We build complete plants for concrete block makers. Our customers cure blocks on plywood boards and still stack them by hand or with a truck. They need a separate, low-position cubing line. It takes loaded boards in stacks, builds the blocks into cubes with crossed courses, and gives the empty boards back in stacks. It must keep up with one block machine and fit into an existing hall with a level floor and no pit.

Fork trucks bring stacks of three loaded boards and take the empty ones. The crew straps each cube on the line, and a truck with a block clamp lifts it off. One operator watches from a raised desk. The air is dusty and damp, for two shifts a day. The site supplies the fence and light curtains. After an emergency stop or power cut, no load may drop.

Our works saws, turns, mills, cuts, folds, welds and paints. Foundries, forges, gear cutters, moulders, extruders, galvanisers and the usual drive and control dealers are within reach.

| Item | Target or limit |
|---|---|
| Volume | 20 lines a year, built to order |
| Boards | 1,100 x 950 x 20 mm, 15 kg; two columns of five blocks, at 405 x 205 mm pitch |
| Blocks | 390 x 190 x 190 mm; 16.5 kg hollow, 33 kg solid |
| Cube | six courses of 18 blocks |
| Rate | one board every 15 s, averaged over a cube |
| Empty boards | stacks of at least 30 |
| Space | 22.5 x 12 m, 3.5 m high |
| Mass | 14 t at most, without boards and blocks |
| Supply | 400 V three-phase, 43.15 kW installed; air at 6 bar |
| Access | ISO 14122-3 |
| Factory cost | 160,000 euros |

# The design

**1. What the blocks weigh**

With solid blocks, a loaded board is 10 x 33 + 15 = 345 kg, a course 18 x 33 = 594 kg and a cube 3,564 kg. Two boards hold 20 blocks and a course needs 18, so the line must hold rows back. At one board every 15 s, each pair of boards has 30 s.

**2. Blocks slide and the cube sinks**

A travelling clamp could lift each course onto a standing cube, but it would hang 594 kg on friction and air above the floor. I slide the courses at about 1.7 m and lower the cube beneath them. Nothing is gripped in the air, and no pit is needed.

**3. A T-shaped plan**

Boards run straight along X, and cubes leave sideways. Putting the cube branch in the same line would add about 8 m to a 20 m line and break the 22.5 m limit.

**4. Two boards at a time off the stacks**

A gantry on floor rails lowers two angle blades, which close 36 mm under the boards' edges. The infeed's drive sprockets sit inside its side plates, so the blades pass its bearings by 21 mm.

- Lifting: 690 kg of boards and about 211 kg of cradle and blades need 8.8 kN. The 4 kW hoist gives 770 Nm / 61 mm = 12.6 kN.
- Time for the lowest boards: 2 x 2,140 mm at 363 mm/s, 2 x 1,058 and 2 x 168 mm at 298 mm/s, and two blade strokes make about 21 s. That leaves 9 s for ramps.
- The travel motor can push with 7.8 kN, more than two driven steel wheels can grip, so the inverter must ramp gently.

**5. Eighteen from twenty**

The first pusher is a 6 mm blade that drops into the 15 mm gap between rows and takes only the rows a course lacks. A gate holds a spare row for the next course. A broad padded bar could not part the rows.

At a friction of 0.6 a course needs 3.5 kN; the first carriage gives 4.5 kN. It pushes about 0.5 m below its racks, which would tip up its rear wheels, so rollers under the rail beams hold it down. One cross shaft with two pinions keeps it square.

**6. Crossing the courses**

A turntable turns alternate courses. Gripping and turning a course overhead would need another hoist. The columns are still apart as they turn, so the corners swing at a radius of 882 mm over a table of 760 mm. The table stands 3 mm above its bridges to let them pass. The nearest post corner is 25 mm away.

Table: 16 mm wear steel with a bevelled rim.

**7. Laying a course down**

A 16 mm plate carries the course over the cube, then draws back while the second pusher holds the blocks. Three padded clamps square them. Under 594 kg and its own 213 kg the plate sags about 3 mm, which leaves 16 of the 19 mm between it and the raised tray. Its drive gives 430 Nm / 60 mm = 7.2 kN against 3.5 kN of friction.

**8. The lift**

Cube, tray and side frames weigh about 4,120 kg, or 40 kN. The 11 kW gear unit gives 7,000 Nm / 103.7 mm = 67.5 kN. Four 24B chains hang from two shafts. Hydraulic rams would need a power pack and either a pit or tall masts.

**9. Trays that stay on the line**

Flanged rollers carry two steel trays, slotted for the straps. The rollers run on behind the lift, where an empty tray can wait. One drive moves the full tray out and the empty one in. The emptied tray runs back underneath while the lift is up.

**10. Empty boards**

A cradle on four chains steps down as the pile grows. Of its 750 mm working stroke, 720 mm takes 36 boards of 20 mm, and the last 30 mm sets the pile down on the stack conveyor. A short air ram pushes each board off the conveyor's end.

**11. Guides between welded posts**

Welded frames vary by millimetres, but the guide rollers want 0.5 mm of end play. Machining whole frames would cost too much at 20 lines a year. Each fixed channel is therefore bolted over packs, 5 mm thick as drawn, with leaves from 0.1 mm.

**12. Stopping, power and cables**

- Motors have spring brakes. Check valves at the air valves hold the cylinders where they are.
- The hoists brake into four 1 kW resistors on the cabinet's back.
- Cable chains feed the gantry and both carriages. The carriages' 14 mm motor cables bend at 7.4 times their diameter.
- Fixed cables and hoses run down the posts and along the floor.

**Making**

- Frames: S235 tube, or S355 in the lift's side frames, sawn and MIG welded. Hollow sections keep the mass down, and cast frames would need patterns paid for by 20 lines.
- Brackets, bearing plates and table plates: laser-cut, with threads drilled in jigs.
- Hoods, chain guards, console and cabinet: 3 mm sheet, cut and folded.
- Shafts: bought ground 42CrMo4, sawn and keyed.
- Rail and roller wheels: turned, then shrunk onto their shafts.
- Four chain conveyors share one beam section, one track section and most of their low rails.
- Bought: 13 motor drives, nine air cylinders, bearing units, chains, sprockets, racks, guide rollers, sensors and controls.

**Assembly and service**

1. Weld and paint each frame separately.
2. Set the lift tower and rail frame as the datum.
3. Fit the outfeed, then the lift with its shafts, chains and drive; shim its channels.
4. Shim the support plate's channels and tighten their middle screws. The plate hides these screws once it is in.
5. Fit turntable, gate, clamps and carriages.
6. Align the board conveyors, then add gantry, infeed, collector and stack conveyor.
7. Add platforms, desk, cabinet, guards and cables; test every stop.

Hoods and side guards unbolt. Slotted bearing plates, jack rods and slotted motor feet take up chain wear.

**Check against the brief**

| Target | Verdict |
|---|---|
| 20 a year | Met by process choice: no moulds or casting patterns |
| Boards and blocks | Missed with solid blocks: at a friction of 0.6 every hoist and pusher exceeds its solid-block load, but a side clamp that slides 12 blocks needs 2.3 of its 2.7 kN before the friction in its guide bushes. With the jaw 300 mm below them this adds about 2 x 0.1 x 2.3 x 300 / 160 = 0.9 kN, so both side clamps need 100 mm cylinders, for 4.2 kN. They must also close before the front clamp, whose pressure on two of the three columns would add 2 x 0.6 x 2.7 x 2 / 3 = 2.2 kN |
| Cube | Missed as drawn: 1,170 x 1,140 mm and six courses fit, but the turning corners would hit cables beside the middle posts |
| Rate | To be tested: 21 s of moves per pair of boards, before ramps |
| Empty stacks | Met: 36 boards |
| Space | Met: 20.2 x 10.7 m, 3.08 m high |
| Mass | To be weighed: about 12 t estimated |
| Power | Missed by 0.15 kW: the motors add up to 43.3 kW. A 1.5 kW motor for the stack conveyor's 2.2 kW makes it 42.6 kW and still pulls 9.2 kN |
| No falling load | To be tested: brakes and check valves |
| Access | Missed: the handrail's top is 1,010 mm above the deck, not 1,100; the stairs lean at 46 degrees, the toe boards hang 30 mm clear, and the side toward the boards has no handrail. Rails must rise 90 mm and toe boards drop 20; the open side needs rails too, with finger-proof mesh against the passing boards, and set back on the rear platform, where a board guide's flared end reaches 17 mm over the deck. The stairs need a flatter layout within the hall's spare 1.3 m, and deeper treads to close the 37 mm gaps between them |
| Cost | Not costed; shared sections, sawn tube and shims serve it |

Weak spots:
- Five cables and hoses beside the middle posts hang up to 67 mm inside the circle of the turning corners, and must be moved.
- The 25 mm between turning corners and posts depends on the pusher placing the course well.
- The first pusher passes only 10 mm under the raised gate.
- The outfeed chain guard leaves 7 mm of the inner chain uncovered from above. Its top must reach in 110 mm, not 90, and fold down behind the chain, as hands thread straps there.
- Most conveyor drive chains, and the outfeed's behind the lift, have no covers and rely on the site's fence. Each needs a bolted sheet along its outer side; boards pass 8 mm above the conveyors' drive chains, too close for a cover on top, so the fence must still keep hands away there.
- The pushers' guides have the same 0.5 mm of end play between welded parts, but no packs.
- The fork openings drawn in the cube's second course would close as the course is pushed, so the truck needs its clamp.

Next, as the model that follows has none of these changes (all four hold up its release):
1. Redraw platforms and chain guards.
2. Reroute the cables at the middle posts.
3. Fit the larger cylinders under the lift's beams; test with solid blocks.
4. Swap the conveyor motor.

design.py (build123d, millimetres) builds the pieces and their assembly, and ends with product, the parts list, where each made piece names the folder of its shop programs. Part 1 of 8:

FILE: design.py
"""Low-position cubing line for concrete blocks.

Boards flow from +X to -X: infeed, unloader, transfer, empty-board conveyor, collector, stack conveyor.
Blocks leave them toward -Y: first pusher, turntable, support plate, cube lift, outfeed.
"""
import math
from collections import defaultdict, namedtuple
from contextlib import contextmanager
from functools import cache
from itertools import product as combinations

from build123d import *


X, Y, Z = Vector(1, 0, 0), Vector(0, 1, 0), Vector(0, 0, 1)
SIDES = (-1, 1)
GREY, LIGHT, YELLOW, BLUE = "#75757b paint", "#b0b0ae paint", "#dfa208 paint", "#566d84 paint"
PEARL, WHITE, BLACK = "#a7b1b9 paint", "#e9edf1 paint", "#161616 paint"

# ---- Stock sections: kind, width, height, wall (walls
Section = namedtuple("Section", "type w h wall")
SQ30, SQ40, SQ50, SQ60 = (Section("box", a, a, wall) for a, wall in ((30, 3), (40, 3), (50, 3), (60, 4)))
SQ80, SQ100, SQ120, SQ140 = (Section("box", a, a, wall) for a, wall in ((80, 4), (100, 6), (120, 6), (140, 6)))
RHS80X40, RHS50X80, RHS40X100, RHS50X100 = (Section("box", w, h, 3) for w, h in ((80, 40), (50, 80), (40, 100), (50, 100)))
RHS60X100, RHS60X120, RHS80X60 = Section("box", 60, 100, 4), Section("box", 60, 120, 5), Section("box", 80, 60, 5)
HEAVY50X80, HEAVY50X100 = Section("box", 50, 80, 5), Section("box", 50, 100, 5)
S355 = "structural steel S355"
RHS80X100, RHS100X120, RHS140X120, RHS120X150 = (Section("box", w, h, 6) for w, h in ((80, 100), (100, 120), (140, 120), (120, 150)))
GUIDE, GUIDE_PAD = Section("channel", 83, 44, 10), Section("rect", 60, 20, 0)  # track of the combined rollers, and the tapped pads behind it
GUIDE_SHIM_T = 5  # between each pad and its channel: peeled or added to, until the channels are parallel and the rollers have 0.5 of end play
GUIDE_BACK = GUIDE_PAD.h + GUIDE_SHIM_T  # from a post to the back of its channel
SLEEVE, SLEEVE_HOLE = Section("tube", 17.2, 17.2, 2.9), 17.5  # DN10 pipe, where an M10 bolt crosses a tube

# ---- Fasteners: ISO 4017 flats and head, coarse pitch, ISO 273 clearance hole.
# Plain bolts, studs, set screws and piston rods are set with threadlocker, which is not drawn
HEX = {4: (7, 2.8), 5: (8, 3.5), 6: (10, 4), 8: (13, 5.3), 10: (16, 6.4), 12: (18, 7.5), 16: (24, 10), 20: (30, 12.5), 24: (36, 15)}
PITCH = {4: 0.7, 5: 0.8, 6: 1, 8: 1.25, 10: 1.5, 12: 1.75, 16: 2, 20: 2.5, 24: 3}
CLEAR = {4: 4.5, 5: 5.5, 6: 6.6, 8: 9, 10: 11, 12: 13.5, 16: 17.5, 20: 22}
FLANGE = {12: (26.6, 2.5, 16, 11.5), 16: (35, 3, 22, 16), 20: (43, 4, 27, 18)}  # DIN 6921: flange and its thickness, flats, head
NUT = {10: (8.4, 11.4), 12: (10.8, 14.4), 16: (14.8, 0)}  # height, and with an ISO 7040 insert
SUNK_HEAD, CLINCH_HOLE = 26.9, 6.4  # ISO 10642 M12; for an M5 clinch nut
PLATE, THICK, PANEL = 12, 20, 3  # the three usual plate thicknesses
FOOT_T, FOOT_LEVEL = 16, 66  # anchored foot plates; underside of a levelled leg's bracket

# ---- Shafts, bearings and chains
SHAFT, HEAVY_SHAFT, LIFT_SHAFT = 40, 50, 80
TIGHT, SHRUNK, SLIP = 0.03, 0.08, 0.02  # bores: locked on, shrunk on (twice H7 and h6 together), slid on
SHAFTING = "steel", "alloy steel 42CrMo4"  # bought quenched, tempered and ground to h6
Key = namedtuple("Key", "w h length depth")  # DIN 6885 A; depth: in the shaft
SHORT_KEY, LONG_KEY, HEAVY_KEY, LIFT_KEY = Key(12, 8, 36, 5), Key(12, 8, 63, 5), Key(14, 9, 70, 5.5), Key(22, 14, 125, 9)
Hub = namedtuple("Hub", "bore d key screw screw_z")  # the set screw's size, and its place from the key's middle
Bearing = namedtuple("Bearing", "bore height length pitch width base hole")
UCP208 = Bearing(SHAFT, 49.2, 184, 137, 54, 18, (21, 17))  # ISO 3228 pillow blocks, slotted
UCP210 = Bearing(HEAVY_SHAFT, 57.2, 206, 159, 60, 21, (23, 20))
UCP216 = Bearing(LIFT_SHAFT, 88.9, 292, 232, 78, 31, (35, 25))
UCFL208 = Bearing(SHAFT, 50, 175, 144, 51, 15, 16)  # ISO 3228 oval flange unit
Sprocket = namedtuple("Sprocket", "teeth pitch tip width depth pins hub")  # ISO 606; tip radius, tooth width and depth; its chain's width over the pins
Z15 = Sprocket(15, 25.4, 65, 15, 18, 36.1, Hub(SHAFT, 76, SHORT_KEY, (8, 16), 13.5))
Z13 = Sprocket(13, 25.4, 57, 15, 18, 36.1, Hub(SHAFT, 70, LONG_KEY, (8, 16), 24))
Z17 = Sprocket(17, 38.1, 112, 24, 24, 53.4, Hub(LIFT_SHAFT, 130, LIFT_KEY, (8, 16), 40))
DOUBLE, ROLLER_DOUBLE = Z13._replace(hub=Z13.hub._replace(screw_z=0)), Z13._replace(hub=Hub(HEAVY_SHAFT, 76, HEAVY_KEY, (8, 16), 0))
HOIST_Z15 = Z15._replace(hub=Hub(HEAVY_SHAFT, 88, HEAVY_KEY, (8, 16), 26))
PINION_HUB = Hub(SHAFT, 72, SHORT_KEY, (8, 16), -30)
ROW = 24  # a double sprocket's rows from its middle
LINK_TOP = 3  # a chain's height over the tooth tips
Anchor = namedtuple("Anchor", "m lug tongue pin reach")  # thread; its lug's thickness; the tongue that stands in for an inner link; from the lug's middle
ANCHOR, LIFT_ANCHOR = Anchor(20, 20, (17, 26), 8.3, 75), Anchor(24, 25, (25, 40), 14.7, 90)
ROLLER_D, ROLLER_REACH = 62.5, 49  # combined roller: from its plate to the back of its channel
GUIDE_DEPTH = GUIDE_BACK + ROLLER_REACH + THICK  # from a post to the frame that runs along it
STOP_L, STOP_T, CHANNEL_END = 50, 20, 10  # stop blocks that close a guide channel
BUFFER_D, BUFFER_L, PAD_T = 40, 30, 16
MODULE, PINION_TEETH, RACK_W, RACK_H = 4, 30, 40, 36  # DIN 867 racks; height to the pitch line
PINION_R, RACK_PITCH, RACK_HOLE_Y = MODULE * PINION_TEETH / 2, math.pi * MODULE, 16


def whole_links(s, near):
    """The centres next to near at which an even number of links closes round two of these sprockets."""
    return (2 * round(near / s.pitch + s.teeth / 2) - s.teeth) * s.pitch / 2


def chain_run(s, near, across):
    """How far apart such a chain holds two shafts one way, if they lie across apart the other way."""
    return math.copysign(math.sqrt(whole_links(s, math.hypot(near, across)) ** 2 - across ** 2), near)


# ---- Inline gearmotors: shaft height, foot slots across and along, the foot's thickness, sprocket from the face, travel to tension the chain
GM_HEIGHT, GM_FOOT_X, GM_FOOT_Z, GM_FOOT_T, GM_OUT, GM_SLIDE = 130, 128, (-40, -180), 22, 50, 26
MOTOR_PLATE = (320, 230)
SLOW_RPM, FAST_RPM, HOIST_RPM, LIFT_RPM = 24, 63, 47, 14
SLOW_NM, FAST_NM, HOIST_NM, LIFT_NM = 820, 430, 770, 7000

# ---- ISO 15552 air cylinders of 80 bore, and their rod guides
CYL_SQUARE, CYL_LENGTH, CYL_HOLES, CYL_REACH, CYL_N = 95, 128, 72, 46, 2700
GUIDE_ROD, GUIDE_ROD_L, GUIDE_ROD_X, GUIDE_ROD_TAP, BUSH_HOLES, BUSH_L, SHORT_STROKE = 30, 420, 210, 26, 70, 160, 125
GUIDE_PLATE, HEAD_PLATE = (560, 120), (500, 90)
SOCKET, SOCKET_HOLES, SOCKET_L, SOCKET_END = (80, 15), 60, 50, 12  # takes a guide rod's end: its flange and the flange's thickness, its depth, its end wall

# ---- Limit sensors, cable chains and small boxes
SENSOR_FACE, SENSOR_GAP = 18, 4  # from the bracket's back; to its cam: half the sensor's range
CAM, CAM_L, SHORT_CAM_L = Section("rect", 20, 40, 0), 160, 80
TROUGH, TROUGH_L, DRAG_CHAIN_D, DRAG_SPARE = Section("channel", 45, 20, 3), 1900, 38, 120
SENSOR_BOX, STOP_BOX = (110, 110, 50), (70, 110, 55)

# ---- Hoods and side guards stand this far outside the posts
GUARD_GAP, HOOD_RIM, GUARD_BOLT = 100, 30, 330
GUARD_LUG_L, HOOD_LUG_L = GUARD_GAP - PANEL - SQ30.w, GUARD_GAP - PANEL
Guard = namedtuple("Guard", "start length bottom top bands bars")  # first upright, to the second; the bands' width at each end; heights of bars
Hood = namedtuple("Hood", "start end bottom top lugs lug_z")  # along the bolted panels; lugs: from their middle

# ---- The work
BLOCK, BLOCK_CORE, BLOCK_PITCH = (390, 190, 190), (145, 130), (405, 205)
BOARD = (950, 1100, 20)  # a line is built for the one board that its block machine uses
COURSE = BOARD[2] + BLOCK[2]
IDLER_REACH, IDLER_Z, BUFFER_Z, SENSOR_Z, VALVE_HOLES, EARTH_L = 35, 75, 75, 50, 152, 20  # heights on their lugs

# ---- Chain conveyors: two strands inside two beams; top is the chains' upper face
CONV_Y, CONV_CHAIN_Y, CONV_BEAM, CONV_DROP, CONV_END = 400, 344, RHS60X120, 10, 130  # beam's top under the chains; its end from a shaft
CONV_IN, CONV_OUT = CONV_Y - CONV_BEAM.w / 2, CONV_Y + CONV_BEAM.w / 2
CONV_AXIS = Z15.tip + LINK_TOP  # shafts under the top
CONV_TRACK = Section("rect", 45, 20, 0)
CONV_SHAFT_Y, CONV_DRIVE_Y = CONV_OUT + PLATE + UCFL208.width, 535
INFEED_DRIVE_Y = 396  # inside the cheeks, so that the blades can reach under the lowest board
LINK_CENTRES, LONG_CENTRES = whole_links(Z13, 240), whole_links(Z15, 2730)  # where two sections meet; the stack conveyor and the unloader's wheel chains
CONV_FOOT_Y, LEG_Z = 475, FOOT_LEVEL + THICK
TAKE_UP = 30
CHEEK_Z = CONV_AXIS - CONV_DROP - CONV_BEAM.h + 10, CONV_AXIS - CONV_DROP - 10  # the plates that carry the shafts' bearings: bottom and top, from the shaft
CHEEK_NOSE, CHEEK_NOTCH, CHEEK_BELLY = 105, SHAFT + 6, (35, 25)  # the belly's half length and depth
# top; the shafts at each end of each section; legs; the low rails' middle; about where the gearmotor stands.
# The conveyors share their bays, and so their low rails, and their drive chains.
Conveyor = namedtuple("Conveyor", "top sections legs rail motor")
INFEED = Conveyor(800, ((5930, 7620), (7620 + LINK_CENTRES, 9960)), (6110, 7160, 8470, 9670), 150, 7450)
TRANSFER = Conveyor(1690, ((-760, 5620),), (-540, 850, 2050, 3250, 4220, 5420), 800, -260)
RETURN = Conveyor(1630, ((-5950, -4880), (-4880 + LINK_CENTRES, -1000)), (-5740, -4430, -3040, -1500), LEG_Z + 680, -5400)
STACKS = Conveyor(900, ((-9130, -9130 + LONG_CENTRES),), (-8880, -7680, -6630), 250, -8620)
RETURN_PROP_X, KNEE = -5090, 400  # the short legs on the low rails, and their knee braces
SIDE_ROLLER_D, SIDE_ROLLER_X, ROLLER_STRIP = 62, range(3420, 5400, 180), Section("rect", 30, 15, 0)
FENCE_X, FENCE_Y, FENCE_Z, FENCE_H, FENCE_LEAN = (8540, 9110, 9680), 583, 680, 600, 4  # the forklift's guide
TABLE_X, TABLE_Z, TABLE_TOP = (-10000, -9440), 500, STACKS.top - 10  # forklift station at the end; its skids lie under the chains' top
JACK_X, BOARD_GUIDE_Y, SKID_Y = 118, BOARD[1] / 2 + 3, 260  # take-up screws' lugs; side guides, which centre the boards; the end table's skids
STATION_Y, STATION_CENTRES, STATION_END, STATION_TRACK = SKID_Y - SQ60.w / 2 - THICK - IDLER_REACH, whole_links(Z15, 850), 90, Section("rect", 80, 20, 0)  # its two chains
INFEED_BOARDS, TRANSFER_BOARDS = (6400, 7355, 8525, 9480), (-200, 755, 1980, 2935, 4200, 5155)
RAM_X, RAM_Z, RAM_FINGER_Y, RAM_REACH, EYE_Y = RETURN.legs[0] + SQ50.w / 2, 1477, 130, 189, 130  # the board ram, under the first empty board
EMPTY_BOARDS, STACK_X, STACK_BOARDS = (-5460, -2670), (-9560, -8390), 36
LINK_GUARD, LINK_SEAM = (310, 170), 2  # each half, and the gap between the two
LINK_GUARD_X, LINK_GUARD_Y, LINK_GUARD_Z, LINK_GUARD_DROP = (235, 285), CONV_OUT + PLATE + GUARD_LUG_L, 65, 50
BOARD_GUIDE, BOARD_GUIDE_L, NOSE_L, NOSE_ANGLE = Section("rect", 8, 100, 0), 1560, 250, 6  # each guide flares where the boards come in
CENTRING_GUIDES, RETURN_GUIDES = {-1: (700, 1), 1: (-600, 2)}, (-4520, 2)  # start, and how many lengths; near and far on the transfer conveyor

# ---- Unloader: a gantry on floor rails, with a chain-hung cradle and two blades
UN_X, UN_POST_X, UN_Y, UN_POST, UN_TOP = 4740, 695, 870, RHS100X120, 2700
UN_FACE, UN_INNER = UN_Y + UN_POST.w / 2, UN_POST_X - UN_POST.h / 2
UN_HOOD = Hood(3950, 5500, 2600, 3000, 690, 2650)
UN_GUARD = Guard(4015, 1390, 490, 2080, (195, 100), (1290,))
FLOOR_RAIL, FLOOR_RAIL_X, RAIL_FOOT, RAIL_FOOT_T = Section("rect", 40, 40, 0), (3860, 9420), (120, 110), 10  # the rails lie on the floor, between anchored tabs
WHEEL_D, WHEEL_FLANGE, WHEEL_W, WHEEL_X = 110, 134, 65, (4070, 6390)
WHEEL_Z = FLOOR_RAIL.h + WHEEL_D / 2
UN_RANGE = FLOOR_RAIL_X[0] + BUFFER_L + WHEEL_D / 2 - WHEEL_X[0], FLOOR_RAIL_X[1] - BUFFER_L - WHEEL_D / 2 - WHEEL_X[1]
SILL_X, SILL_Z = (3960, 6490), (45, 190)
UN_BRACE = (925, 1360)  # run and rise
UN_MOTOR_Z, HOIST_SHAFT_Z, TRAVEL_SHAFT_Z = UN_TOP + THICK + GM_HEIGHT, UN_TOP + THICK + UCP210.height, WHEEL_Z + LONG_CENTRES
TAKE_UP_PLATE, TAKE_UP_RODS, TAKE_UP_ROD_L = (220, 125), (92, 44), 260  # the travel shaft is jacked up on them to tension the wheel chains
TRAVEL_CHAIN_Y, TRAVEL_MOTOR = 740, (WHEEL_X[0] + chain_run(Z13, 240, UN_MOTOR_Z - TRAVEL_SHAFT_Z), -560)
HOIST_X, HOIST_CHAIN_Y, HOIST_END, UN_TIE_Z = 4710, 955, 993, 590
HOIST_MOTOR = HOIST_X + chain_run(Z15, 420, UN_MOTOR_Z - HOIST_SHAFT_Z), 770
CRADLE_Z, CRADLE_ROLLERS, CRADLE_BEAM_X, HOIST_RANGE = (1890, 2330), (1930, 2280), 490, (-1100, 100)
SPINE_L = 2 * CRADLE_BEAM_X - RHS50X80.w
HOIST_LIMITS, HOIST_CAM_Y = (-1080, 80), SENSOR_Z + UN_POST.w / 2 - UN_Y  # where its limit sensors trip
BLADE, BLADE_L, BLADE_Z, BLADE_GUIDE_Y, HANGER_X = Section("angle", 100, 75, 8), 1940, 1850, 455, 350
BLADE_AXIS_Z = CRADLE_Z[1] - RHS50X80.h - GUIDE_PLATE[1] / 2
FEELER_Z = CRADLE_Z[1] - RHS50X80.h - HOOD_LUG_L - 6
FLAG_X, FLAG_Y, FLAG_TOP, FLAG_L, FLANGE_PLAY = (4380, 7200), 990, 160, 120, 1.5
FESTOON_X, FESTOON_Y, FESTOON_H, FESTOON_STAY = (5060, 8070), -1350, 780, (270, 480)
GANTRY_TROUGH_X, GANTRY_TROUGH_Z, GANTRY_TOW_Z = 5200, 70, 400
JUNCTION, JUNCTION_AT = (270, 270, 110), (5590, 990)
UNLOADER_PICK = 2140  # travel to the waiting stacks

# ---- Board collector: a cradle on four chains steps down with the growing stack
CO_X, CO_POST_X, CO_Y, CO_TOP, CO_SHAFT_Z = -6650, 520, 800, 2100, 1990
CO_FACE, CO_INNER = CO_Y + SQ100.w / 2, CO_POST_X - SQ100.w / 2
CO_SEAT = CO_INNER - PAD_T  # of the flange bearings
CO_HOOD = Hood(CO_X - 595, CO_X + 595, 1880, 2170, CO_POST_X, 1950)
CO_GUARD = Guard(CO_X - CO_POST_X, 2 * CO_POST_X, 295, 1770, (100, 200), (1090, 1170))
CO_CHAIN_X, CO_LINK_X, CO_DRIVE_X, CO_SHAFT_Y = 240, -360, 350, whole_links(Z13, 1590) / 2  # from the middle
CO_TIES, CO_SILLS, CO_MOUTH_Z = (405, 1810), (130, 260), 1705
CO_MOTOR_Z = CO_SHAFT_Z - whole_links(Z13, 1740)
JACK_BAR, JACK_RODS, JACK_ROD_L = Section("rect", 50, 30, 0), (130, 120), 100  # the motor is jacked down on them to tension its chain
CO_FRAME_Z, CO_ROLLERS, CO_LEDGE_Y, CO_ARM_X, CO_RANGE = (590, 870), (630, 830), 540, 130, (-10, 770)
CO_STROKE, CO_LIMITS, CO_CAM_X, CO_EYE_Y = 750, (-4, 758), -450, 680
CO_EYE_Z = RETURN.top - 10  # the cradle steps down until the pile's top clears this beam

# ---- Outfeed: flanged rollers that carry the cube trays
OUT_X, OUT_Y, OUT_BEAM, OUT_SLEEPERS, OUT_FOOT_X = 680, (-7945, -2080), RHS80X100, (-6550, -5270, -3790), 520
SLEEPER, OUT_STRIP = Section("rect", 80, 40, 0), Section("rect", 60, 20, 0)  # a tapped strip lies on each long beam
OUT_TOP, OUT_SEAT, OUT_BEARING_X = LEG_Z + SLEEPER.h + OUT_BEAM.h, LEG_Z + SLEEPER.h + RHS80X60.h + OUT_STRIP.h, 670
OUT_FIRST, OUT_PITCH, OUT_COUNT, OUT_AXIS, OUT_CHAIN_X = -7400, whole_links(Z13, 420), 13, OUT_SEAT + UCP210.height, 765
OUT_TUBE, OUT_TREAD, OUT_FLANGE, OUT_SPIGOT = Section("tube", 76, 76, 3), (480, 548), (140, 12), (69.5, 12)  # the last two: diameter and length
OUT_MOTOR_Z, OUT_POST_X, OUT_POST_TOP = 600, 560, 450
OUT_MOTOR_Y = OUT_FIRST + (OUT_COUNT - 1) * OUT_PITCH + chain_run(Z13, 260, OUT_MOTOR_Z - OUT_AXIS)
OUT_GUARD_Y, OUT_GUARD_Z, OUT_GUARD_LUGS, OUT_LUG_Z = (-7470, -4960), (110, 348), (150, 1255, 2360), 156
TRAY, TRAY_T, TRAY_RUNNER, TRAY_RUNNER_X = 1250, 8, Section("rect", 60, 60, 0), 516
TRAY_BAR, TRAY_BARS, TRAY_BAR_PITCH, TRAY_EYE_X = Section("rect", 40, 30, 0), 6, 230, 590  # stiffeners under the deck
TRAY_RIBS, RIB, RIB_GAP = 12, Section("box", 70, 50, 3), (30, 28)  # the strapping gaps' width and depth
RIB_PITCH, RIB_L = RIB.w + RIB_GAP[0], TRAY_RIBS * (RIB.w + RIB_GAP[0]) - RIB_GAP[0]
TRAY_Z = OUT_AXIS + WHEEL_D / 2 + TRAY_RUNNER.h
CUBE_Y, CUBE_COURSES, CUBE_Z = OUT_Y[0] + OUT_BEAM.w / 2 + THICK + BUFFER_L + TRAY / 2, 6, TRAY_Z + TRAY_T + RIB.h

# ---- Overhead rail, with its two pusher carriages
RAIL_X, RAIL_TOP, RAIL_Y, RAIL_BEAM = 620, 2290, (-4810, -1750, 2005), RHS120X150
RAIL_IN, RAIL_OUT, RAIL_Z = RAIL_X - RAIL_BEAM.w / 2, RAIL_X + RAIL_BEAM.w / 2, RAIL_TOP - RAIL_BEAM.h / 2
RAIL_POST_X, RAIL_POST_Y, RAIL_POST_TOP, MID_POST_Y, MID_TIES, CAP_T = 790, (-880, 1070), 2330, -1860, (450, 1150), 5
RAIL_BAR, RAIL_BAR_X, RACK_BACK, RACK_X, RACK_L = Section("rect", 30, 20, 0), 587, Section("rect", 15, 30, 0), 650, 127 * RACK_PITCH
FENCE_BAND, REAR_FENCE_Y, FRONT_FENCE_END, NAME_PLATE = (2145, 2485), (-1790, 2035), -1810, (1130, 830)  # the plate's top and bottom width
REAR_FENCE_X = RAIL_POST_X + SQ120.w / 2 + SQ30.w / 2
# the portal's y as drawn; travel; the pusher's face ahead of the portal; the servo's top, and its gear ratio
Carriage = namedtuple("Carriage", "name y range reach top ratio")
FIRST, SECOND = Carriage("first", 1360, (-2860, 40), 800, 3000, 15), Carriage("second", -2940, (-920, 500), 130, 3080, 20)
CAR_WHEELS, CAR_TUBES, CAR_SHAFT_Y, CAR_HOLD_Y = (0, 500), (90, 460), 250, 420  # behind the portal
CAR_IN, CAR_TUBE_Z, CAR_WHEEL_Z, CAR_SHAFT_Z = 535, 2330, RAIL_TOP + RAIL_BAR.h + WHEEL_D / 2, RAIL_TOP + RACK_H + PINION_R
SERVO_X, SERVO_BASE, SERVO_FEET = 45, 66, (118, 64)
SERVO_NM, SERVO_RPM, SERVO_YIELD = 19, 1500, 0.95  # at the motor
PORTAL_X, PORTAL_TOP, PORTAL_ROLLERS, PUSH_STROKE, PUSH_CYL_Z = 365, 2500, (2160, 2400), 200, 2350
PUSHER_X, PUSHER_Z, PUSHER_BOLTS, RUBBER_T = 540, 1725, (35, 85), 10
# The first pusher is a thin blade that drops between two rows, so that it takes just the rows that a course lacks
PARTING_T, PARTING_BAR, PARTING_BAR_Z, PARTING_BOLTS, PARTING_EDGE = 6, Section("rect", 25, 50, 0), 1915, range(-500, 501, 200), (12, 2)
STOP_Y, STOP_Z, STOP_BEAM_Z, GATE_Z = -1690, 2200, 2230, 1975
CAR_PLAY, CAR_TOP, CAR_TOW_Y, SHELF_Y = 1, 2450, 360, range(-3720, 1000, TROUGH_L)  # at flanges and hold-down rollers; the tow arm and trough of the cable chains
CAR_HOLD_Z = RAIL_TOP - RAIL_BEAM.h - ROLLER_D / 2 - CAR_PLAY

# ---- Turntable and support plate
# The table stands proud of both bridges, so that a course's corners swing over them. Each edge that the blocks meet has a lead-in.
BRIDGE_TOP, TURN_TOP, SUPPORT_TOP = (TRANSFER.top + BOARD[2] - drop for drop in (5, 2, 7))
LEAD_IN, RUN_OFF, SHIM_T, BEARING_SHIM_T = (25, 5), (30, 7.5), 3, 4  # bevels: length and depth; shims, which are peeled or added to on site
TURN_Y, TURN_D, TURN_T, TURN_BOLTS, SUPPORT_T = -1470, 1520, 16, 320, 16
TURN_Z, TABLE_BEAM_Z, BEARER_X = TURN_TOP - TURN_T, 1518, 480
BRIDGE_X, BRIDGE_TIP, FRONT_BRIDGE_L, REAR_BRIDGE_L = 670, 420, 805, -BOARD_GUIDE_Y - TURN_Y  # from the table's centre
BRIDGE_Z, BRIDGE_BAR, BRIDGE_BAR_X, BRIDGE_BAR_Y, BRIDGE_PAD_Y, BRIDGE_SCREW_X = BRIDGE_TOP - PLATE, Section("rect", 40, 12, 0), 580, 785, 650, (300, 560)
SLEW_Z, SLEW_BOLTS, SLEW_PLATE_W, SLEW_NM, SLEW_RPM = TABLE_BEAM_Z + RHS100X120.h / 2 + THICK + SHIM_T, 524, 494, 1400, 8
SUPPORT_X, SUPPORT_Y, SUPPORT_Z, SUPPORT_RANGE = 695, (-3510, -2290), SUPPORT_TOP - SUPPORT_T, (-1400, 10)
SUPPORT_STROKE, SUPPORT_LIMITS, SUPPORT_CAM_Y = -1260, (-1280, 2), -1970
SUPPORT_ROLLERS, RUNNER_H, SUPPORT_SHAFT_Y, SUPPORT_BEARING_X, SUPPORT_MOTOR_X = (-3380, -1940), 60, -3430, 560, -250
SUPPORT_SHAFT_Z, SIDE_BEAM_Z = SUPPORT_Z - RACK_H - PINION_R, 1290

# ---- Cube lift: two side frames on four chains, and three clamps that square the layer
LIFT_Y, LIFT_X, LIFT_POST_Y, LIFT_TOP, LIFT_BEAM = -4170, 950, 710, 2270, RHS140X120
LIFT_SIDE_BEAM = SQ120  # flush with the posts' inner faces; the hoist chains hang clear on both sides of it
LIFT_FACE, LIFT_IN_X, LIFT_IN_Y = LIFT_X + SQ140.w / 2, LIFT_X - SQ140.w / 2, LIFT_POST_Y - SQ140.w / 2
LIFT_BEAM_Z, LIFT_SILL_Z = LIFT_TOP - LIFT_BEAM.h / 2, FOOT_T + 2 + RHS60X100.w / 2
LIFT_HOOD, BROW = Hood(-5046, -3352, 2150, 2506, LIFT_POST_Y, LIFT_BEAM_Z), (915, 800, 2043)  # the front panel's deeper middle
LIFT_GUARD = Guard(-4825, UN_GUARD.length, 160, 1855, (140, 245), ())
LIFT_SHAFT_X, LIFT_PAD, LIFT_BEARINGS, LIFT_CHAIN_Y, LIFT_DRIVE_Y = 938, Section("rect", 80, 40, 0), (-530, 170, 530), 410, 65  # from the middle
LIFT_SHAFT_Z, LIFT_IDLER_Z, LIFT_IDLER_REACH = LIFT_TOP + LIFT_PAD.h + UCP216.height, 205, 40
GEAR_Y, GEAR_Z, GEAR_W, GEAR_BASE, GEAR_FEET, GEAR_FOOT_T = -4315, 2625, 260, 240, ((-325, 130), (-215, -45)), 30
GEAR_AT = chain_run(Z17, 500, GEAR_Z - LIFT_SHAFT_Z) - LIFT_SHAFT_X, GEAR_Y, GEAR_Z  # here both its chains have whole links
GEAR_SHIM_T, GEAR_PLATE_T, GEAR_SLIDE = 2 * GUIDE_SHIM_T, 25, 20  # shims tension both chains, and slots share it out
LIFT_FRAME_TOP, LIFT_ROLLERS, LEDGE_X, LIFT_STRUTS, LIFT_RANGE = 750, (185, 715), (565, 990), (-450, -150, 150, 450), (-8, 1250)
LIFT_FRAME_LOW, LEDGE_GAP, LIFT_SCREWS = 158, 8, (850, 1200, 1550)  # at rest the seats lie clear under the tray; screws along each channel
LIFT_STROKE, LIFT_LIMITS, TRAY_SEAT, LOCATOR_Y = 1240, (-3, 1244), Section("rect", 60, 15, 0), 450
LEDGE_Z = TRAY_Z - LEDGE_GAP - TRAY_SEAT.h
CLAMP_STROKE, JAW_L, JAW_Z, FRONT_JAW_Z = 160, 1040, 1730, 1840  # a cube 1400 high leaves under the front jaw, which meets each course while it lies on the support plate
SIDE_CLAMP_X, FRONT_CLAMP_Y, FRONT_CLAMP_Z, CLAMP_BEAM_X = 790, -4940, 1980, UN_Y - RHS50X80.w / 2
LAYER_EYE_X, LAYER_EYE_Z, LAYER_EYE_TURN = 780, SUPPORT_Z - 15 + SENSOR_Z, 35  # they look in at the cube's front face, just under the support plate
SIDE_CLAMP_Z = LIFT_TOP - LIFT_BEAM.h - GUIDE_PLATE[1] / 2

# ---- Platforms: own X runs from the corner away from the stair, own Y from the stair's edge inward
DECK_W, DECK_Z, DECK_T, DECK_BEAM, DECK_TIE_Z = 1800, 1080, 5, RHS50X100, 195
HANDRAILS, TOE_Z, TOE = (1600, 2075), 1160, Section("rect", 4, 100, 0)
Platform = namedtuple("Platform", "name x y facing depth bays")
FRONT_DECK, REAR_DECK = Platform("operator platform", 1725, -3465, 1, 2870, 3), Platform("rear platform", 3115, 1560, -1, 990, 1)
STAIR_W, STAIR_RUN, STAIR_RISE, STAIR_TREADS, TREAD_W, STRINGER = 700, 960, 1000, 4, 170, Section("box", 100, 40, 3)
STAIR_PLATE, STAIR_PLATE_T, STAIR_BOLT_X, NUT_HOLE = (STAIR_W - 2 * STRINGER.h, 170), 6, 170, 25
STAIR_POSTS, STAIR_RAIL_DROP = (400, 815), 60  # out from the deck; the sloping rails start under the level ones

# ---- Console, from its back and the deck; desk places run down the slope and from its middle
CONSOLE_AT, CONSOLE_W, CONSOLE_FOOT, DESK_CABLE_D = (1970, -2160), 1160, 710, 10
DECK_GLANDS = [(CONSOLE_AT[0] + 200, CONSOLE_AT[1] + s * 20) for s in SIDES]  # under the console
CONSOLE_TOP, CONSOLE_RIDGE, CONSOLE_NOSE, CONSOLE_BODY, CONSOLE_CHIN = 1155, 60, (640, 985), (460, 770), 830
DESK_T, DESK_SCREW, SCREEN, METER = 3, 12, (230, 170), (120, 70)
CASE_DEPTH, OPERATOR_DEPTH = 45, 50  # behind their panel
DESK_BUTTONS = [(240, s * y) for s in SIDES for y in (220, 320, 420)] + [(340, -y) for y in (220, 320, 420)] + [(340, 420)]
DESK_LAMPS, DESK_METERS, DESK_SCREEN, DESK_STOP = [(80, s * 350) for s in SIDES], [(80, s * 195) for s in SIDES], (250, 0), (340, 290)
DESK_LEVERS = [(520, s * y - 90) for s in SIDES for y in (120, 260, 400)]

# ---- Cabinet: doors toward +X
CAB_X, CAB_Y, CAB_W, CAB_H, CAB_PLINTH, DOOR_RETURN = (3620, 3960), -2700, 1070, 1410, 180, 20
CAB_ARCH, CAB_PANEL, CAB_PANEL_Z, CAB_HINGES, DOOR_METER_Z, DOOR_SWING = (110, 70), (960, 1150), 790, (330, 1250), 1180, 212
SEAL_GAP, SEAL_T, SEAL_W = 4, 5.5, 20  # between the doors' rims and the body; the foam before it is squeezed
CAB_DEPTH, DOOR_W, DOOR_H, HINGE_R = CAB_X[1] - CAB_X[0] - DOOR_RETURN - SEAL_GAP, (CAB_W - SEAL_GAP) / 2, CAB_H - CAB_PLINTH - 10, 7
FAN, FAN_X, FAN_Z = (250, 250), 165, (500, 1230)  # in the far side: air in below, out above
CAB_PANEL_T, CAB_HEADER, ANCHOR_TAB, DOOR_STUD = 5, Section("rect", 6, 40, 0), 60, (180, 1000)  # the stud: toward the hinge, and its height
LOCK_Y, LOCK_Z, LOCK_DEPTH, LOCK_PLAY = 50, 1345, 27, 0.2  # a key hole in each door
RESISTOR, RESISTOR_Y, RESISTOR_Z = (140, 270, 70), range(-300, 301, 200), 500  # on the cabinet's back
SUPPLY_D, TRUNK_D, POWER_D, CORE_D, SIGNAL_D = 32, 22, 14, 12, 6  # cables; a single core of 35 mm2
ENTRY, ENTRY_X, ENTRY_WEB = (900, 70), 63, 10  # the cable entry frame in the floor, under the terminals
ENTRIES = [SUPPLY_D] + [TRUNK_D] * 2 + [POWER_D] * 13 + [DESK_CABLE_D] * 2 + [SIGNAL_D] * 23
# width, height, depth; places across and up on the mounting plate
Gear = namedtuple("Gear", "size places")
INVERTERS = Gear((80, 200, 160), [((k - 4.5) * 92, 200) for k in range(10)])
LIFT_INVERTER, SERVO_DRIVES = Gear((180, 300, 200), [(-360, -130)]), Gear((100, 220, 190), [(-190, -130), (-70, -130)])
PLC, TERMINALS = Gear((380, 120, 90), [(240, -280)]), Gear((860, 60, 50), [(0, -450)])
ISOLATOR, BREAKERS, CONTACTOR = Gear((120, 120, 110), [(390, -70)]), Gear((740, 90, 80), [(-100, 460)]), Gear((90, 120, 120), [(200, -70)])
SUPPLY, SAFETY_RELAY = Gear((90, 120, 120), [(330, 460)]), Gear((45, 110, 115), [(420, 460)])
DRIVE_WIRES = {INVERTERS.size: 8, SERVO_DRIVES.size: 10, LIFT_INVERTER.size: 14}  # bundles of three cores of 2.5, 4 and 10 mm2, for breakers of 16, 25 and 40 A

# ---- Travel of the work in one cycle
STACK_STEP, BOARD_STEP, TRAY_BACK, TRAY_LIFT = -150, -200, 400, LIFT_STROKE - LEDGE_GAP
# A course has three columns of six rows. Its columns come from two boards that touch; rows that are left over wait at the gate for the next.
COLUMNS = [x + s * BLOCK_PITCH[0] / 2 for x in TRANSFER_BOARDS[:2] for s in SIDES]
ROWS = [k * BLOCK_PITCH[1] for k in range(2, -3, -1)]
CENTRING = -(COLUMNS[0] + COLUMNS[2]) / 2
PICK_LIFT = BLADE_Z + BLADE.wall - INFEED.top - 2 * COURSE
LOAD_Y, COURSE_HALF = ROWS[0] + BLOCK[1] / 2, (3 * BLOCK[0] / 2, 6 * BLOCK[1] / 2)  # half a board load; half a closed course

# ---- Cables and hoses
HOSE_D, MAIN_HOSE_D, LANE = 8, 16, 22
CLAMP_HOSE_X = 775  # the side clamps' hoses run over the clamp arms, inside the hoist chains
LANE_X, RISER_X, RISER_Y, AIR_UNIT, AIR_UNIT_X = 2400, 1035, -3325, (70, RESISTOR[1], 80), 650


# ======================================================================== How pieces are drawn
Hole = namedtuple("Hole", "at along d depth pitch blind")  # pitch: 0 for a plain hole
PIECES, MAKERS = {}, {}
ON_BASE = (Align.CENTER, Align.CENTER, Align.MIN)


def title(make):
    return make.__name__[5:].replace("_", " ").capitalize()


def listed(entry):
    def register(make):
        PIECES[title(make)] = {**entry, "folder": make.__name__[5:]} if "bought" not in entry else entry
        MAKERS[title(make)] = cache(make)
        return MAKERS[title(make)]
    return register


def made(finish=GREY, material="mild steel S235"):
    """Lists a piece that the shop makes."""
    return listed({"material": material, "finish": finish})


def bought(name, kg=None, finish="zinc steel", material="steel", **words):
    """Lists a piece that is bought."""
    return listed({"bought": name, "finish": finish, "material": material, **({"grams": kg * 1000} if kg else {}), **words})


def standard(name):
    return listed({"bought": name})


def thread(d, z0, z1, pitch=None, male=True, x=0, y=0):
    return {"male": male, "d": d, "pitch": pitch or PITCH[d], "from": [x, y, z0], "to": [x, y, z1]}


def at(x=0, y=0, z=0, along=Z, up=None):
    """A place: the piece's own Z points along, its own Y up."""
    up = up or (Y if abs(along.Z) > 0.999 else Z)
    return Plane((x, y, z), x_dir=up.cross(along), z_dir=along).location


FLIP = Rot(0, 180, 0)


def corners(x, y):
    return [(i * x, j * y) for i in SIDES for j in SIDES]


def disc(d, z0, z1, x=0, y=0, mode=Mode.ADD):
    with Locations((x, y, z0)):
        Cylinder(d / 2, z1 - z0, align=ON_BASE, mode=mode)


def slab(w, h, z0, z1, x=0, y=0, mode=Mode.ADD):
    with Locations((x, y, z0)):
        Box(w, h, z1 - z0, align=ON_BASE, mode=mode)


def rod(d, length, place, mode=Mode.ADD):
    with Locations(place):
        Cylinder(d / 2, length, align=ON_BASE, mode=mode)


def turned(profile):
    """Revolves (radius, z) about Z."""
    return Solid.revolve(Face(Wire.make_polygon([(r, 0, z) for r, z in profile])), 360, Axis.Z)


def drill(holes):
    for hole in holes:
        place = Plane(hole.at, z_dir=hole.along).location
        rod(hole.d, hole.depth, place, Mode.SUBTRACT)
        if hole.blind:
            rod(hole.d - hole.pitch, hole.depth + 3 * hole.pitch, place, Mode.SUBTRACT)


def cross_hole(section, z, m):
    """Tapped right through a flat bar."""
    return Hole(Vector(0, section.h / 2, z), -Y, m, section.h, PITCH[m], False)


def sleeve_hole(section, z):
    """Right through, for a sleeve whose welds are dressed flush."""
    return Hole(Vector(0, section.h / 2, z), -Y, SLEEVE_HOLE, section.h, 0, False)


def end_hole(z, way, m, depth, pitch=None):
    return Hole(Z * z, way, m, depth, pitch or PITCH[m], True)


def flat(w, h):
    return Section("rect", w, h, 0)


def round_bar(d, wall=0):
    return Section("tube" if wall else "round", d, d, wall)


def bar(section, length, start=0, end=0, holes=(), keyways=()):
    """A sawn length along Z. start, end: mitres across its width. keyways: (middle, key), on +Y."""
    kind, w, h, wall = section
    slopes = [math.tan(math.radians(a)) for a in (start, end)]
    spare = w * max(map(abs, slopes))
    with BuildPart() as piece:
        with BuildSketch(Plane.XY.offset(-spare)) as outline:
            if kind == "box":
                RectangleRounded(w, h, 2 * wall)
                RectangleRounded(w - 2 * wall, h - 2 * wall, wall, mode=Mode.SUBTRACT)
            elif kind == "rect":
                Rectangle(w, h)
            elif kind == "channel":
                Polygon((-w / 2, 0), (w / 2, 0), (w / 2, h), (w / 2 - wall, h), (w / 2 - wall, wall), (wall - w / 2, wall), (wall - w / 2, h), (-w / 2, h), align=None)
            elif kind == "angle":
                Polygon((0, 0), (w, 0), (w, wall), (wall, wall), (wall, h), (0, h), align=None)
            else:
                Circle(w / 2)
                if wall:
                    Circle(w / 2 - wall, mode=Mode.SUBTRACT)
        extrude(outline.sketch, length + 2 * spare)
        if spare:
            split(bisect_by=Plane((0, 0, 0), z_dir=(-slopes[0], 0, 1)), keep=Keep.TOP)
            split(bisect_by=Plane((0, 0, length), z_dir=(-slopes[1], 0, 1)), keep=Keep.BOTTOM)
        drill(holes)
        for z, k in keyways:
            with BuildSketch(Plane((0, w / 2 - k.depth, z), x_dir=Z, z_dir=Y)) as pocket:
                SlotOverall(k.length, k.w)
            extrude(pocket.sketch, k.h, mode=Mode.SUBTRACT)
    piece.part.stock = dict(section=section, length=length, mitres=(start, end), holes=holes, keyways=keyways)
    return piece.part


def plate(outline, t, holes=(), tapped=(), slots=(), windows=(), corner=0):
    """Cut from plate, lying on z = 0. outline: (width, height) about the origin, its corners, or a sketch.
    holes: (x, y, d); tapped: (x, y, M) or (x, y, M, pitch); slots: (x, y, length, width); windows: (x, y, width, height)."""
    drilled = [Hole(Vector(x, y, t), -Z, m, t, fine[0] if fine else PITCH[m], False) for x, y, m, *fine in tapped]
    drilled += [Hole(Vector(x, y, t), -Z, d, t, 0, False) for x, y, d in holes if d < t]
    with BuildPart() as piece:
        with BuildSketch() as blank:
            if isinstance(outline, Sketch):
                add(outline)
            elif isinstance(outline, tuple):
                Rectangle(*outline)
            else:
                area = sum(a[0] * b[1] - a[1] * b[0] for a, b in zip(outline, outline[1:] + outline[:1]))
                Polygon(*(outline if area > 0 else outline[::-1]), align=None)
            if corner:
                fillet(blank.vertices(), corner)
            for x, y, d in holes:
                with Locations((x, y)):
                    Circle(d / 2, mode=Mode.SUBTRACT)
            for x, y, length, width in slots:
                with Locations((x, y)):
                    SlotOverall(max(length, width), min(length, width), 90 * (width > length), mode=Mode.SUBTRACT)
            for x, y, width, height in windows:
                with Locations((x, y)):
                    RectangleRounded(width, height, min(t, width / 4, height / 4), mode=Mode.SUBTRACT)
        extrude(blank.sketch, t)
        drill(hole for hole in drilled if hole.pitch)
    piece.part.stock = dict(t=t, holes=drilled)
    return piece.part


def countersunk(blank, places):
    """Drills a plate for M12 countersunk screws."""
    t = blank.stock["t"]
    with BuildPart() as piece:
        add(blank)
        with Locations(*[(x, y, t) for x, y in places]):
            CounterSinkHole(CLEAR[12] / 2, SUNK_HEAD / 2, counter_sink_angle=90)
    holes = [Hole(Vector(x, y, t), -Z, CLEAR[12], t, 0, False) for x, y in places]
    piece.part.stock = {**blank.stock, "holes": holes, "countersink": (CLEAR[12], SUNK_HEAD)}
    return piece.part


def bevelled(blank, *bevels):
    """Grinds a plate's edges. Each bevel: the edge's ends, with the metal on its left; length and depth; 1 on top, -1 underneath."""
    ground = []
    with BuildPart() as piece:
        add(blank)
        for a, b, (length, depth), side in bevels:
            face, along = blank.stock["t"] * (side > 0), Vector(*b) - Vector(*a)
            with BuildSketch(Plane((*a, face), x_dir=Z.cross(along), z_dir=along)) as wedge:
                Polygon((0, 0), (length, 0), (0, -side * depth), align=None)
            extrude(wedge.sketch, along.length, dir=along.normalized(), mode=Mode.SUBTRACT)
            ground.append(([a, b], face - side * depth, side * math.degrees(math.atan2(depth, length))))
    piece.part.stock = {**blank.stock, "bevels": ground}
    return piece.part


def folded(path, t, length, cuts=(), holes=()):
    """Sheet folded along Z, inner radius 1.5 t. path: the corners of its middle line; cuts: solids that the laser takes out."""
    steps = [(Vector(*b) - Vector(*a)).normalized() for a, b in zip(path, path[1:])]
    sides = []
    for side in SIDES:
        normals = [Z.cross(step) * side for step in steps]
        shifts = [(a + b) / (1 + a.dot(b)) * t / 2 for a, b in zip(normals[:1] + normals, normals + normals[-1:])]
        sides.append([Vector(*p) + shift for p, shift in zip(path, shifts)])
    with BuildPart() as piece:
        with BuildSketch() as profile:
            Polygon(*sides[0], *sides[1][::-1], align=None)
            for k, (a, b) in enumerate(zip(steps, steps[1:]), 1):
                for side, points in zip(SIDES, sides):
                    inner = a.cross(b).Z * side > 0
                    fillet(profile.vertices().sort_by_distance(points[k])[0], (1.5 if inner else 2.5) * t)
        extrude(profile.sketch, length, dir=Z)
        for cut in cuts:
            add(cut, mode=Mode.SUBTRACT)
        drill(holes)
    piece.part.stock = dict(t=t, path=path, holes=[hole for hole in holes if hole.pitch])
    return piece.part


def cuboid(x0, x1, y0, y1, z0, z1):
    return Solid.make_box(x1 - x0, y1 - y0, z1 - z0, Plane((x0, y0, z0)))


def hood_panel(length, height, notched=False, holes=(), cuts=()):
    """Outer face on x = 0, top on y = 0, rim folded toward +X. Notched: it fits between two other panels' rims."""
    t, notch = PANEL, HOOD_RIM - PANEL + 1
    ends = [cuboid(-1, HOOD_RIM + 1, -3 * t, 1, z, z + notch) for z in (0, length - notch)] * notched
    screws = [Hole(Vector(0, y, z), X, CLEAR[10], t, 0, False) for y, z in holes]
    return folded([(t / 2, -height), (t / 2, -t / 2), (HOOD_RIM, -t / 2)], t, length, [*ends, *cuts], screws)


def hood_side(hood):
    length = hood.end - hood.start
    return hood_panel(length, hood.top - hood.bottom, holes=[(hood.lug_z - hood.top, length / 2 + s * hood.lugs) for s in SIDES])


def guard_band(guard):
    length = guard.length + SQ30.w
    return plate([(0, 0), (length, 0), (length, guard.bands[1]), (0, guard.bands[0])], PANEL)


def mesh(w, h, cell=(100, 60), strand=3, t=2):
    """Expanded steel, from the origin to (w, h)."""
    across, high = round((w - 2 * strand) / cell[0]), round((h - 2 * strand) / cell[1])
    a, b = (w - 2 * strand) / across / 2, (h - 2 * strand) / high / 2
    k = 1 - strand / 2 * math.hypot(a, b) / (a * b)
    gaps = []
    for i, j in combinations(range(2 * across + 1), range(2 * high + 1)):
        if (i + j) % 2:
            tips = [(i + u, j + v) for u, v in ((k, 0), (0, k), (-k, 0), (0, -k))]
            gaps.append(Wire.make_polygon([(strand + u * a, strand + v * b) for u, v in tips if 0 <= u <= 2 * across and 0 <= v <= 2 * high]))
    with BuildPart() as piece:
        extrude(Face(Wire.make_polygon([(0, 0), (w, 0), (w, h), (0, h)]), gaps), t, dir=Z, clean=False)
    return piece.part


def hex_bolt(m, length):
    flats, head = HEX[m]
    with BuildPart() as piece:
        with BuildSketch() as hexagon:
            RegularPolygon(flats / 2, 6, major_radius=False)
        extrude(hexagon.sketch, head)
        disc(m, -length, 0)
    return piece.part


def flange_bolt(m, length):
    flange, t, flats, head = FLANGE[m]
    with BuildPart() as piece:
        with BuildSketch() as hexagon:
            RegularPolygon(flats / 2, 6, major_radius=False)
        extrude(hexagon.sketch, head)
        disc(flange, 0, t)
        disc(m, -length, 0)
    return piece.part


def locking_bolt(m, length):
    return bought(f"serrated flange bolt DIN 6921 M{m}x{length}, 8.8, self-locking", threads=[thread(m, 0, -length)])


def hex_nut(m, flats, height, insert=0):
    """insert: the height over a nylon ring."""
    with BuildPart() as piece:
        with BuildSketch() as hexagon:
            RegularPolygon(flats / 2, 6, major_radius=False)
            Circle(m / 2, mode=Mode.SUBTRACT)
        extrude(hexagon.sketch, height)
        if insert:
            add(turned([(m / 2, height), (flats * 0.47, height), (flats * 0.4, insert), (m / 2, insert)]))
    return piece.part

def threaded_rod(m, length):
    with BuildPart() as piece:
        add(turned([(0, -length), (m / 2 - 0.6, -length), (m / 2, 0.6 - length), (m / 2, 0), (0, 0)]))
    return piece.part


def anchor_stud(a):
    """From the lug's middle down to the end of the anchor's thread."""
    return a.lug / 2 + a.m


def anchor_tongue(a, s, start):
    """Inside a part: the eye that takes the chain's last pin, above or below."""
    (t, w), (low, high) = a.tongue, sorted((s * start, s * (a.reach - a.tongue[1] / 2)))
    slab(t, w, low, high)
    for d, mode in ((w, Mode.ADD), (a.pin, Mode.SUBTRACT)):
        rod(d, t, at(-t / 2, 0, s * (a.reach - w / 2), X), mode)


def chain_anchor(a):
    with BuildPart() as piece:
        with Locations((0, 0, a.lug / 2)):
            add(hex_bolt(a.m, a.lug / 2 + anchor_stud(a)))
        anchor_tongue(a, 1, a.lug / 2 + HEX[a.m][1])
    return piece.part


def anchor_nut(a):
    end = anchor_stud(a) + 2 * PITCH[a.m] + 5
    with BuildPart() as piece:
        with BuildSketch(Plane.XY.offset(-end)) as hexagon:
            RegularPolygon(HEX[a.m][0] / 2, 6, major_radius=False)
        extrude(hexagon.sketch, end - a.lug / 2)
        anchor_tongue(a, -1, end)
        disc(a.m, 5 - end, -a.lug / 2, mode=Mode.SUBTRACT)
    return piece.part


def bought_anchor(a, series):
    """The entries of an anchor, and of the eye nut that locks it and takes the chain's other end."""
    size, top = f"M{a.m} for roller chain {series}, 42CrMo4", -a.lug / 2
    return (bought(f"chain anchor {size}", finish="blackened steel", threads=[thread(a.m, -top, -anchor_stud(a))]),
            bought(f"chain anchor nut with eye {size}", finish="blackened steel", threads=[thread(a.m, top, -anchor_stud(a) - 2 * PITCH[a.m], male=False)]))


def insert_profile(b, middle, play=0.0):
    r, half = b.bore / 2, b.bore / 4
    return [(r - TIGHT / 2, middle - 2 * half), (r * 1.35 + play, middle - 2 * half), (r * 1.35 + play, middle - half - play), (r * 1.6 + play, middle - half - play),
            (r * 1.6 + play, middle + half + play), (r * 1.35 + play, middle + half + play), (r * 1.35 + play, middle + 2 * half), (r - TIGHT / 2, middle + 2 * half)]


def bearing_insert(b, middle=0):
    with BuildPart() as piece:
        add(turned(insert_profile(b, middle)))
    return piece.part


def foot_slot(x, y, z, length, width):
    """Along X, through a foot whose sole lies at y."""
    with BuildSketch(Plane((x, y, z), x_dir=X, z_dir=Y)) as slot:
        SlotOverall(length, width)
    return slot.sketch


def pillow_block(b):
    """Shaft along Z, base toward -Y."""
    with BuildPart() as piece:
        disc(2 * b.height - 2, -b.width / 3, b.width / 3)
        slab(b.height * 1.7, b.height, -b.width / 3, b.width / 3, y=-b.height / 2)
        slab(b.length, b.base, -b.width / 2, b.width / 2, y=b.base / 2 - b.height)
        disc(b.bore * 1.35 + 0.1, -b.width, b.width, mode=Mode.SUBTRACT)
        add(turned(insert_profile(b, 0, 0.05)), mode=Mode.SUBTRACT)
        for s in SIDES:
            extrude(foot_slot(s * b.pitch / 2, -b.height, 0, *b.hole), b.base, mode=Mode.SUBTRACT)
    return piece.part


def pitch_radius(s):
    return s.pitch / 2 / math.sin(math.pi / s.teeth)


def teeth(s, z):
    with BuildSketch(Plane.XY.offset(z - s.width / 2)) as wheel:
        Circle(s.tip)
        with PolarLocations(pitch_radius(s) + s.pitch * 0.06, s.teeth):
            Circle(s.pitch * 0.37, mode=Mode.SUBTRACT)
    return wheel.sketch


def keyed_hub(hub, z0, z1):
    """Keyway on +Y, set screw on +X."""
    k = hub.key
    disc(hub.d, z0, z1)
    disc(hub.bore + SLIP, z0, z1, mode=Mode.SUBTRACT)
    slab(k.w, k.h + 0.3, z0, z1, y=hub.bore / 2 - k.depth + (k.h + 0.3) / 2, mode=Mode.SUBTRACT)
    rod(hub.screw[0], hub.d / 2, at(0, 0, hub.screw_z, X), Mode.SUBTRACT)


def sprocket(s, rows=(0,)):
    with BuildPart() as piece:
        for z in rows:
            extrude(teeth(s, z), s.width)
        half = s.hub.key.length / 2 + 1
        keyed_hub(s.hub, -half, half)
    return piece.part


def bought_wheel(name, hub):
    tapped = {**thread(hub.screw[0], 0, 0, male=False), "from": [hub.d / 2, 0, hub.screw_z], "to": [hub.bore / 2, 0, hub.screw_z]}
    return bought(f"{name}, keyed bore {hub.bore}, tapped for a set screw", finish="blackened steel", threads=[tapped])


def set_screw(m, length):
    with BuildPart() as piece:
        add(threaded_rod(m, length))
        with BuildSketch() as socket:
            RegularPolygon(m / 4, 6, major_radius=False)
        extrude(socket.sketch, -0.4 * length, mode=Mode.SUBTRACT)
    return piece.part


def idler(s, reach):
    """An idler sprocket on a ball bearing and an M20 stud; its teeth lie at z = reach."""
    with BuildPart() as piece:
        extrude(teeth(s, reach), s.width)
        disc(50, 0, reach + s.width)
        disc(20, -THICK, 0)
    return piece.part


def chain(s, centres):
    """An endless roller chain round two equal sprockets on X; its links run together"""
    with BuildPart() as piece:
        for inner, outer, half, mode in ((s.tip - s.depth, s.tip + LINK_TOP, s.pins / 2, Mode.ADD), (1, s.tip + 0.02, s.width / 2 + 0.5, Mode.SUBTRACT)):
            with BuildSketch() as loop:
                with Locations((centres / 2, 0)):
                    SlotCenterToCenter(centres, 2 * outer)
                    SlotCenterToCenter(centres, 2 * inner, mode=Mode.SUBTRACT)
            extrude(loop.sketch, half, both=True, mode=mode)
    return piece.part


def key(k, d):
    with BuildPart() as piece:
        with BuildSketch(Plane((0, d / 2 - k.depth, 0), x_dir=Z, z_dir=Y)) as outline:
            SlotOverall(k.length, k.w)
        extrude(outline.sketch, k.h)
    return piece.part


def motor(d, length):
    """An IEC brake motor that runs from its flange on z = 0 toward -Z: fins, fan cowl, terminal box on +X, lifting eye."""
    r, cowl = d / 2, length * 0.62
    with BuildPart() as piece:
        add(turned([(0, 0), (r * 1.08, 0), (r * 1.08, -16), (r * 0.7, -22), (r * 0.86, -45), (r * 0.86, -cowl), (r * 1.03, -cowl),
                    (r * 1.03, 25 - length), (r * 0.98, 8 - length), (r * 0.85, -length), (0, -length)]))
        with BuildSketch(Plane.XY.offset(-cowl)) as fins:
            with PolarLocations(r * 0.9, 24):
                Rectangle(r * 0.2, 5)
        extrude(fins.sketch, cowl - 50)
        slab(r * 0.7, r * 0.85, -60 - r * 0.9, -60, x=r * 1.1)
        with Locations(at(0, r + 12, -cowl * 0.7, X, Y)):
            Torus(14, 5)
        slab(14, r * 0.2, -cowl * 0.7 - 7, -cowl * 0.7 + 7, y=r * 0.9)
    return piece.part


def output_profile(d, length, play=0.0):
    r = d / 2 + play
    return [(0, -60 - play), (r + 10, -60 - play), (r + 10, play - 30), (r, play - 30), (r, length), (0, length)]


def output_shaft(hub, keyways):
    with BuildPart() as piece:
        add(turned(output_profile(hub.bore, keyways[-1] + hub.key.length / 2 + 2)))
        for z in keyways:
            with Locations((0, 0, z)):
                add(key(hub.key, hub.bore), mode=Mode.SUBTRACT)
    return piece.part


def gearmotor(d, length, shaft=SHAFT, eye=True):
    """A foot-mounted helical gear unit with its motor; the shaft leaves along +Z, the feet are toward -Y."""
    with BuildPart() as piece:
        add(turned([(0, 0), (55, 0), (60, -18), (98, -30), (108, -50), (108, -190), (112, -190), (112, -215), (0, -215)]))
        slab(150, GM_HEIGHT - 20, -195, -35, y=-GM_HEIGHT / 2)
        slab(MOTOR_PLATE[0], GM_FOOT_T, GM_FOOT_Z[1] - 25, GM_FOOT_Z[0] + 25, y=GM_FOOT_T / 2 - GM_HEIGHT)
        if eye:
            with Locations(at(0, 122, -120, X, Y)):
                Torus(14, 5)
        with Locations((0, 0, -215)):
            add(motor(d, length))
        add(turned(output_profile(shaft, 1, 0.05)), mode=Mode.SUBTRACT)
        for s, z in combinations(SIDES, GM_FOOT_Z):
            extrude(foot_slot(s * GM_FOOT_X, -GM_HEIGHT, z, GM_SLIDE + CLEAR[12], CLEAR[12]), GM_FOOT_T, mode=Mode.SUBTRACT)
    piece.part.terminal_box = d * 0.725  # its lid, from the axis
    return piece.part


def cylinder_barrel(stroke):
    """Front face on z = 0, ports on +Y."""
    length = CYL_LENGTH + stroke
    with BuildPart() as piece:
        with BuildSketch() as tube:
            RectangleRounded(CYL_SQUARE - 6, CYL_SQUARE - 6, 14)
        extrude(tube.sketch, -length)
        for z in (-length, -36):
            slab(CYL_SQUARE, CYL_SQUARE, z, z + 36)
            rod(18, 12, at(0, CYL_SQUARE / 2, z + 18, Y))
        disc(45, 0, 30)
        disc(80, 44 - length, -44, mode=Mode.SUBTRACT)
        disc(25.1, -44, 30, mode=Mode.SUBTRACT)
        for x, y in corners(CYL_HOLES / 2, CYL_HOLES / 2):
            disc(10, -20, 0, x, y, Mode.SUBTRACT)
    return piece.part


def cylinder_rod(stroke):
    back = 44 - CYL_LENGTH - stroke
    with BuildPart() as piece:
        add(turned([(0, back), (39.95, back), (39.95, back + 40), (12.5, back + 40), (12.5, CYL_REACH), (10, CYL_REACH), (10, CYL_REACH + THICK), (0, CYL_REACH + THICK)]))
    return piece.part


def cylinder(stroke):
    """The entries of a cylinder's barrel and of its rod."""
    name = f"air cylinder ISO 15552 80 x {stroke}, 6 bar, with reed switches"
    holes = [thread(10, 0, -20, male=False, x=x, y=y) for x, y in corners(CYL_HOLES / 2, CYL_HOLES / 2)]
    return (bought(name, 2.2 + stroke * 0.005, "aluminium", "aluminium", threads=holes),
            bought(name, 0.8 + stroke * 0.004, "chrome", threads=[thread(20, CYL_REACH, CYL_REACH + THICK, 1.5)]))


CYLINDER_HOLES = [(0, 0, 46), *((x, y, CLEAR[10]) for x, y in corners(CYL_HOLES / 2, CYL_HOLES / 2))]


def head_plate(outline):
    return plate(outline, THICK, [(s * GUIDE_ROD_X, 0, CLEAR[12]) for s in SIDES], [(0, 0, 20, 1.5)])


def brace(section, run, rise):
    """Stands on a level face and leans on an upright one."""
    angle = math.degrees(math.atan2(run, rise))
    return bar(section, math.hypot(run, rise), angle, angle - 90)


def lathe_part(profile):
    """profile: (radius, z), from the bore at z = 0 outward and round."""
    with BuildPart() as piece:
        add(turned(profile))
    piece.part.stock = dict(profile=profile)
    return piece.part


def keyed_shaft(d, ends, hubs):
    """ends, and the keys of hubs, are measured along the axis that it will lie on."""
    return bar(round_bar(d), ends[1] - ends[0], keyways=[(z - ends[0], hub.key) for z, hub in hubs.items()])


def guard_upright(guard):
    height = guard.top - guard.bottom
    return bar(SQ30, height, holes=[sleeve_hole(SQ30, z) for z in (GUARD_BOLT, height - GUARD_BOLT)])


def guard_mesh(guard, cell):
    return mesh(guard.length - SQ30.w, guard.top - guard.bottom - 2 * SQ30.w, cell)


def stop_places(low, high):
    """Where the stop blocks' middles lie, for rollers whose middles run from low to high."""
    return low - ROLLER_D / 2 - STOP_L / 2, high + ROLLER_D / 2 + STOP_L / 2


def guide_channel(low, high, screws=()):
    """It starts a free end before the first stop block. screws: countersunk holes."""
    first, last = stop_places(low, high)
    start = first - STOP_L / 2 - CHANNEL_END
    holes = [Hole(Vector(0, GUIDE.wall, z - start), -Y, CLEAR[m], GUIDE.wall, 0, False) for m, places in ((16, (first, last)), (12, screws)) for z in places]
    channel = bar(GUIDE, last + first - 2 * start, holes=holes)
    with BuildPart() as piece:
        add(channel)
        for z in screws:
            with Locations(at(0, GUIDE.wall, z - start, Y)):
                CounterSinkHole(CLEAR[12] / 2, SUNK_HEAD / 2, GUIDE.wall, 90)
    piece.part.stock = {**channel.stock, "countersink": (CLEAR[12], SUNK_HEAD)}
    return piece.part


def rack(length):
    """Along Z, its back on y = 0, teeth toward +Y, with a gap at every pitch from z = 0; its holes cross it."""
    pitch, slope = RACK_PITCH, math.tan(math.radians(20))
    root, tip = RACK_H - 1.25 * MODULE, RACK_H + MODULE
    at_root, at_tip = pitch / 4 + 0.15 - 1.25 * MODULE * slope, pitch / 4 + 0.15 + MODULE * slope
    count = round(length / pitch)
    flanks = [(0, y, k * pitch + z) for k in range(count) for y, z in ((root, at_root), (tip, at_tip), (tip, pitch - at_tip), (root, pitch - at_root))]
    outline = [(0, 0, 0), (0, root, 0), *flanks, (0, root, count * pitch), (0, 0, count * pitch)]
    with BuildPart() as piece:
        extrude(Face(Wire.make_polygon(outline)), RACK_W / 2, both=True)
        for z in rack_holes(length):
            rod(CLEAR[10], RACK_W, at(-RACK_W / 2, RACK_HOLE_Y, z, X, Y), Mode.SUBTRACT)
    return piece.part


def rack_holes(length):
    return [k * RACK_L + z for k in range(round(length / RACK_L)) for z in (100, RACK_L / 2, RACK_L - 100)]


# ======================================================================== Standard parts
@standard("ISO4017 M5x16")
def make_bolt_m5x16():
    return hex_bolt(5, 16)


@standard("ISO4017 M8x25")
def make_bolt_m8x25():
    return hex_bolt(8, 25)


@standard("ISO4017 M10x20")
def make_bolt_m10x20():
    return hex_bolt(10, 20)


@standard("ISO4017 M10x35")
def make_bolt_m10x35():
    return hex_bolt(10, 35)


@standard("ISO4017 M10x50")
def make_bolt_m10x50():
    return hex_bolt(10, 50)


@standard("ISO4017 M12x80")
def make_bolt_m12x80():
    return hex_bolt(12, 80)


@standard("ISO4017 M16x50")
def make_bolt_m16x50():
    return hex_bolt(16, 50)


@locking_bolt(12, 30)
def make_bolt_m12x30():
    return flange_bolt(12, 30)


@locking_bolt(12, 40)
def make_bolt_m12x40():
    return flange_bolt(12, 40)


@locking_bolt(12, 45)
def make_bolt_m12x45():
    return flange_bolt(12, 45)


@locking_bolt(16, 40)
def make_bolt_m16x40():
    return flange_bolt(16, 40)


@locking_bolt(20, 60)
def make_bolt_m20x60():
    return flange_bolt(20, 60)


@standard(f"ROD M16x{TAKE_UP_ROD_L}")
def make_take_up_rod():
    return threaded_rod(16, TAKE_UP_ROD_L)


@standard(f"ROD M16x{JACK_ROD_L}")
def make_jack_rod():
    return threaded_rod(16, JACK_ROD_L)


@standard("ISO4032 M16")
def make_nut_m16():
    return hex_nut(16, HEX[16][0], NUT[16][0])
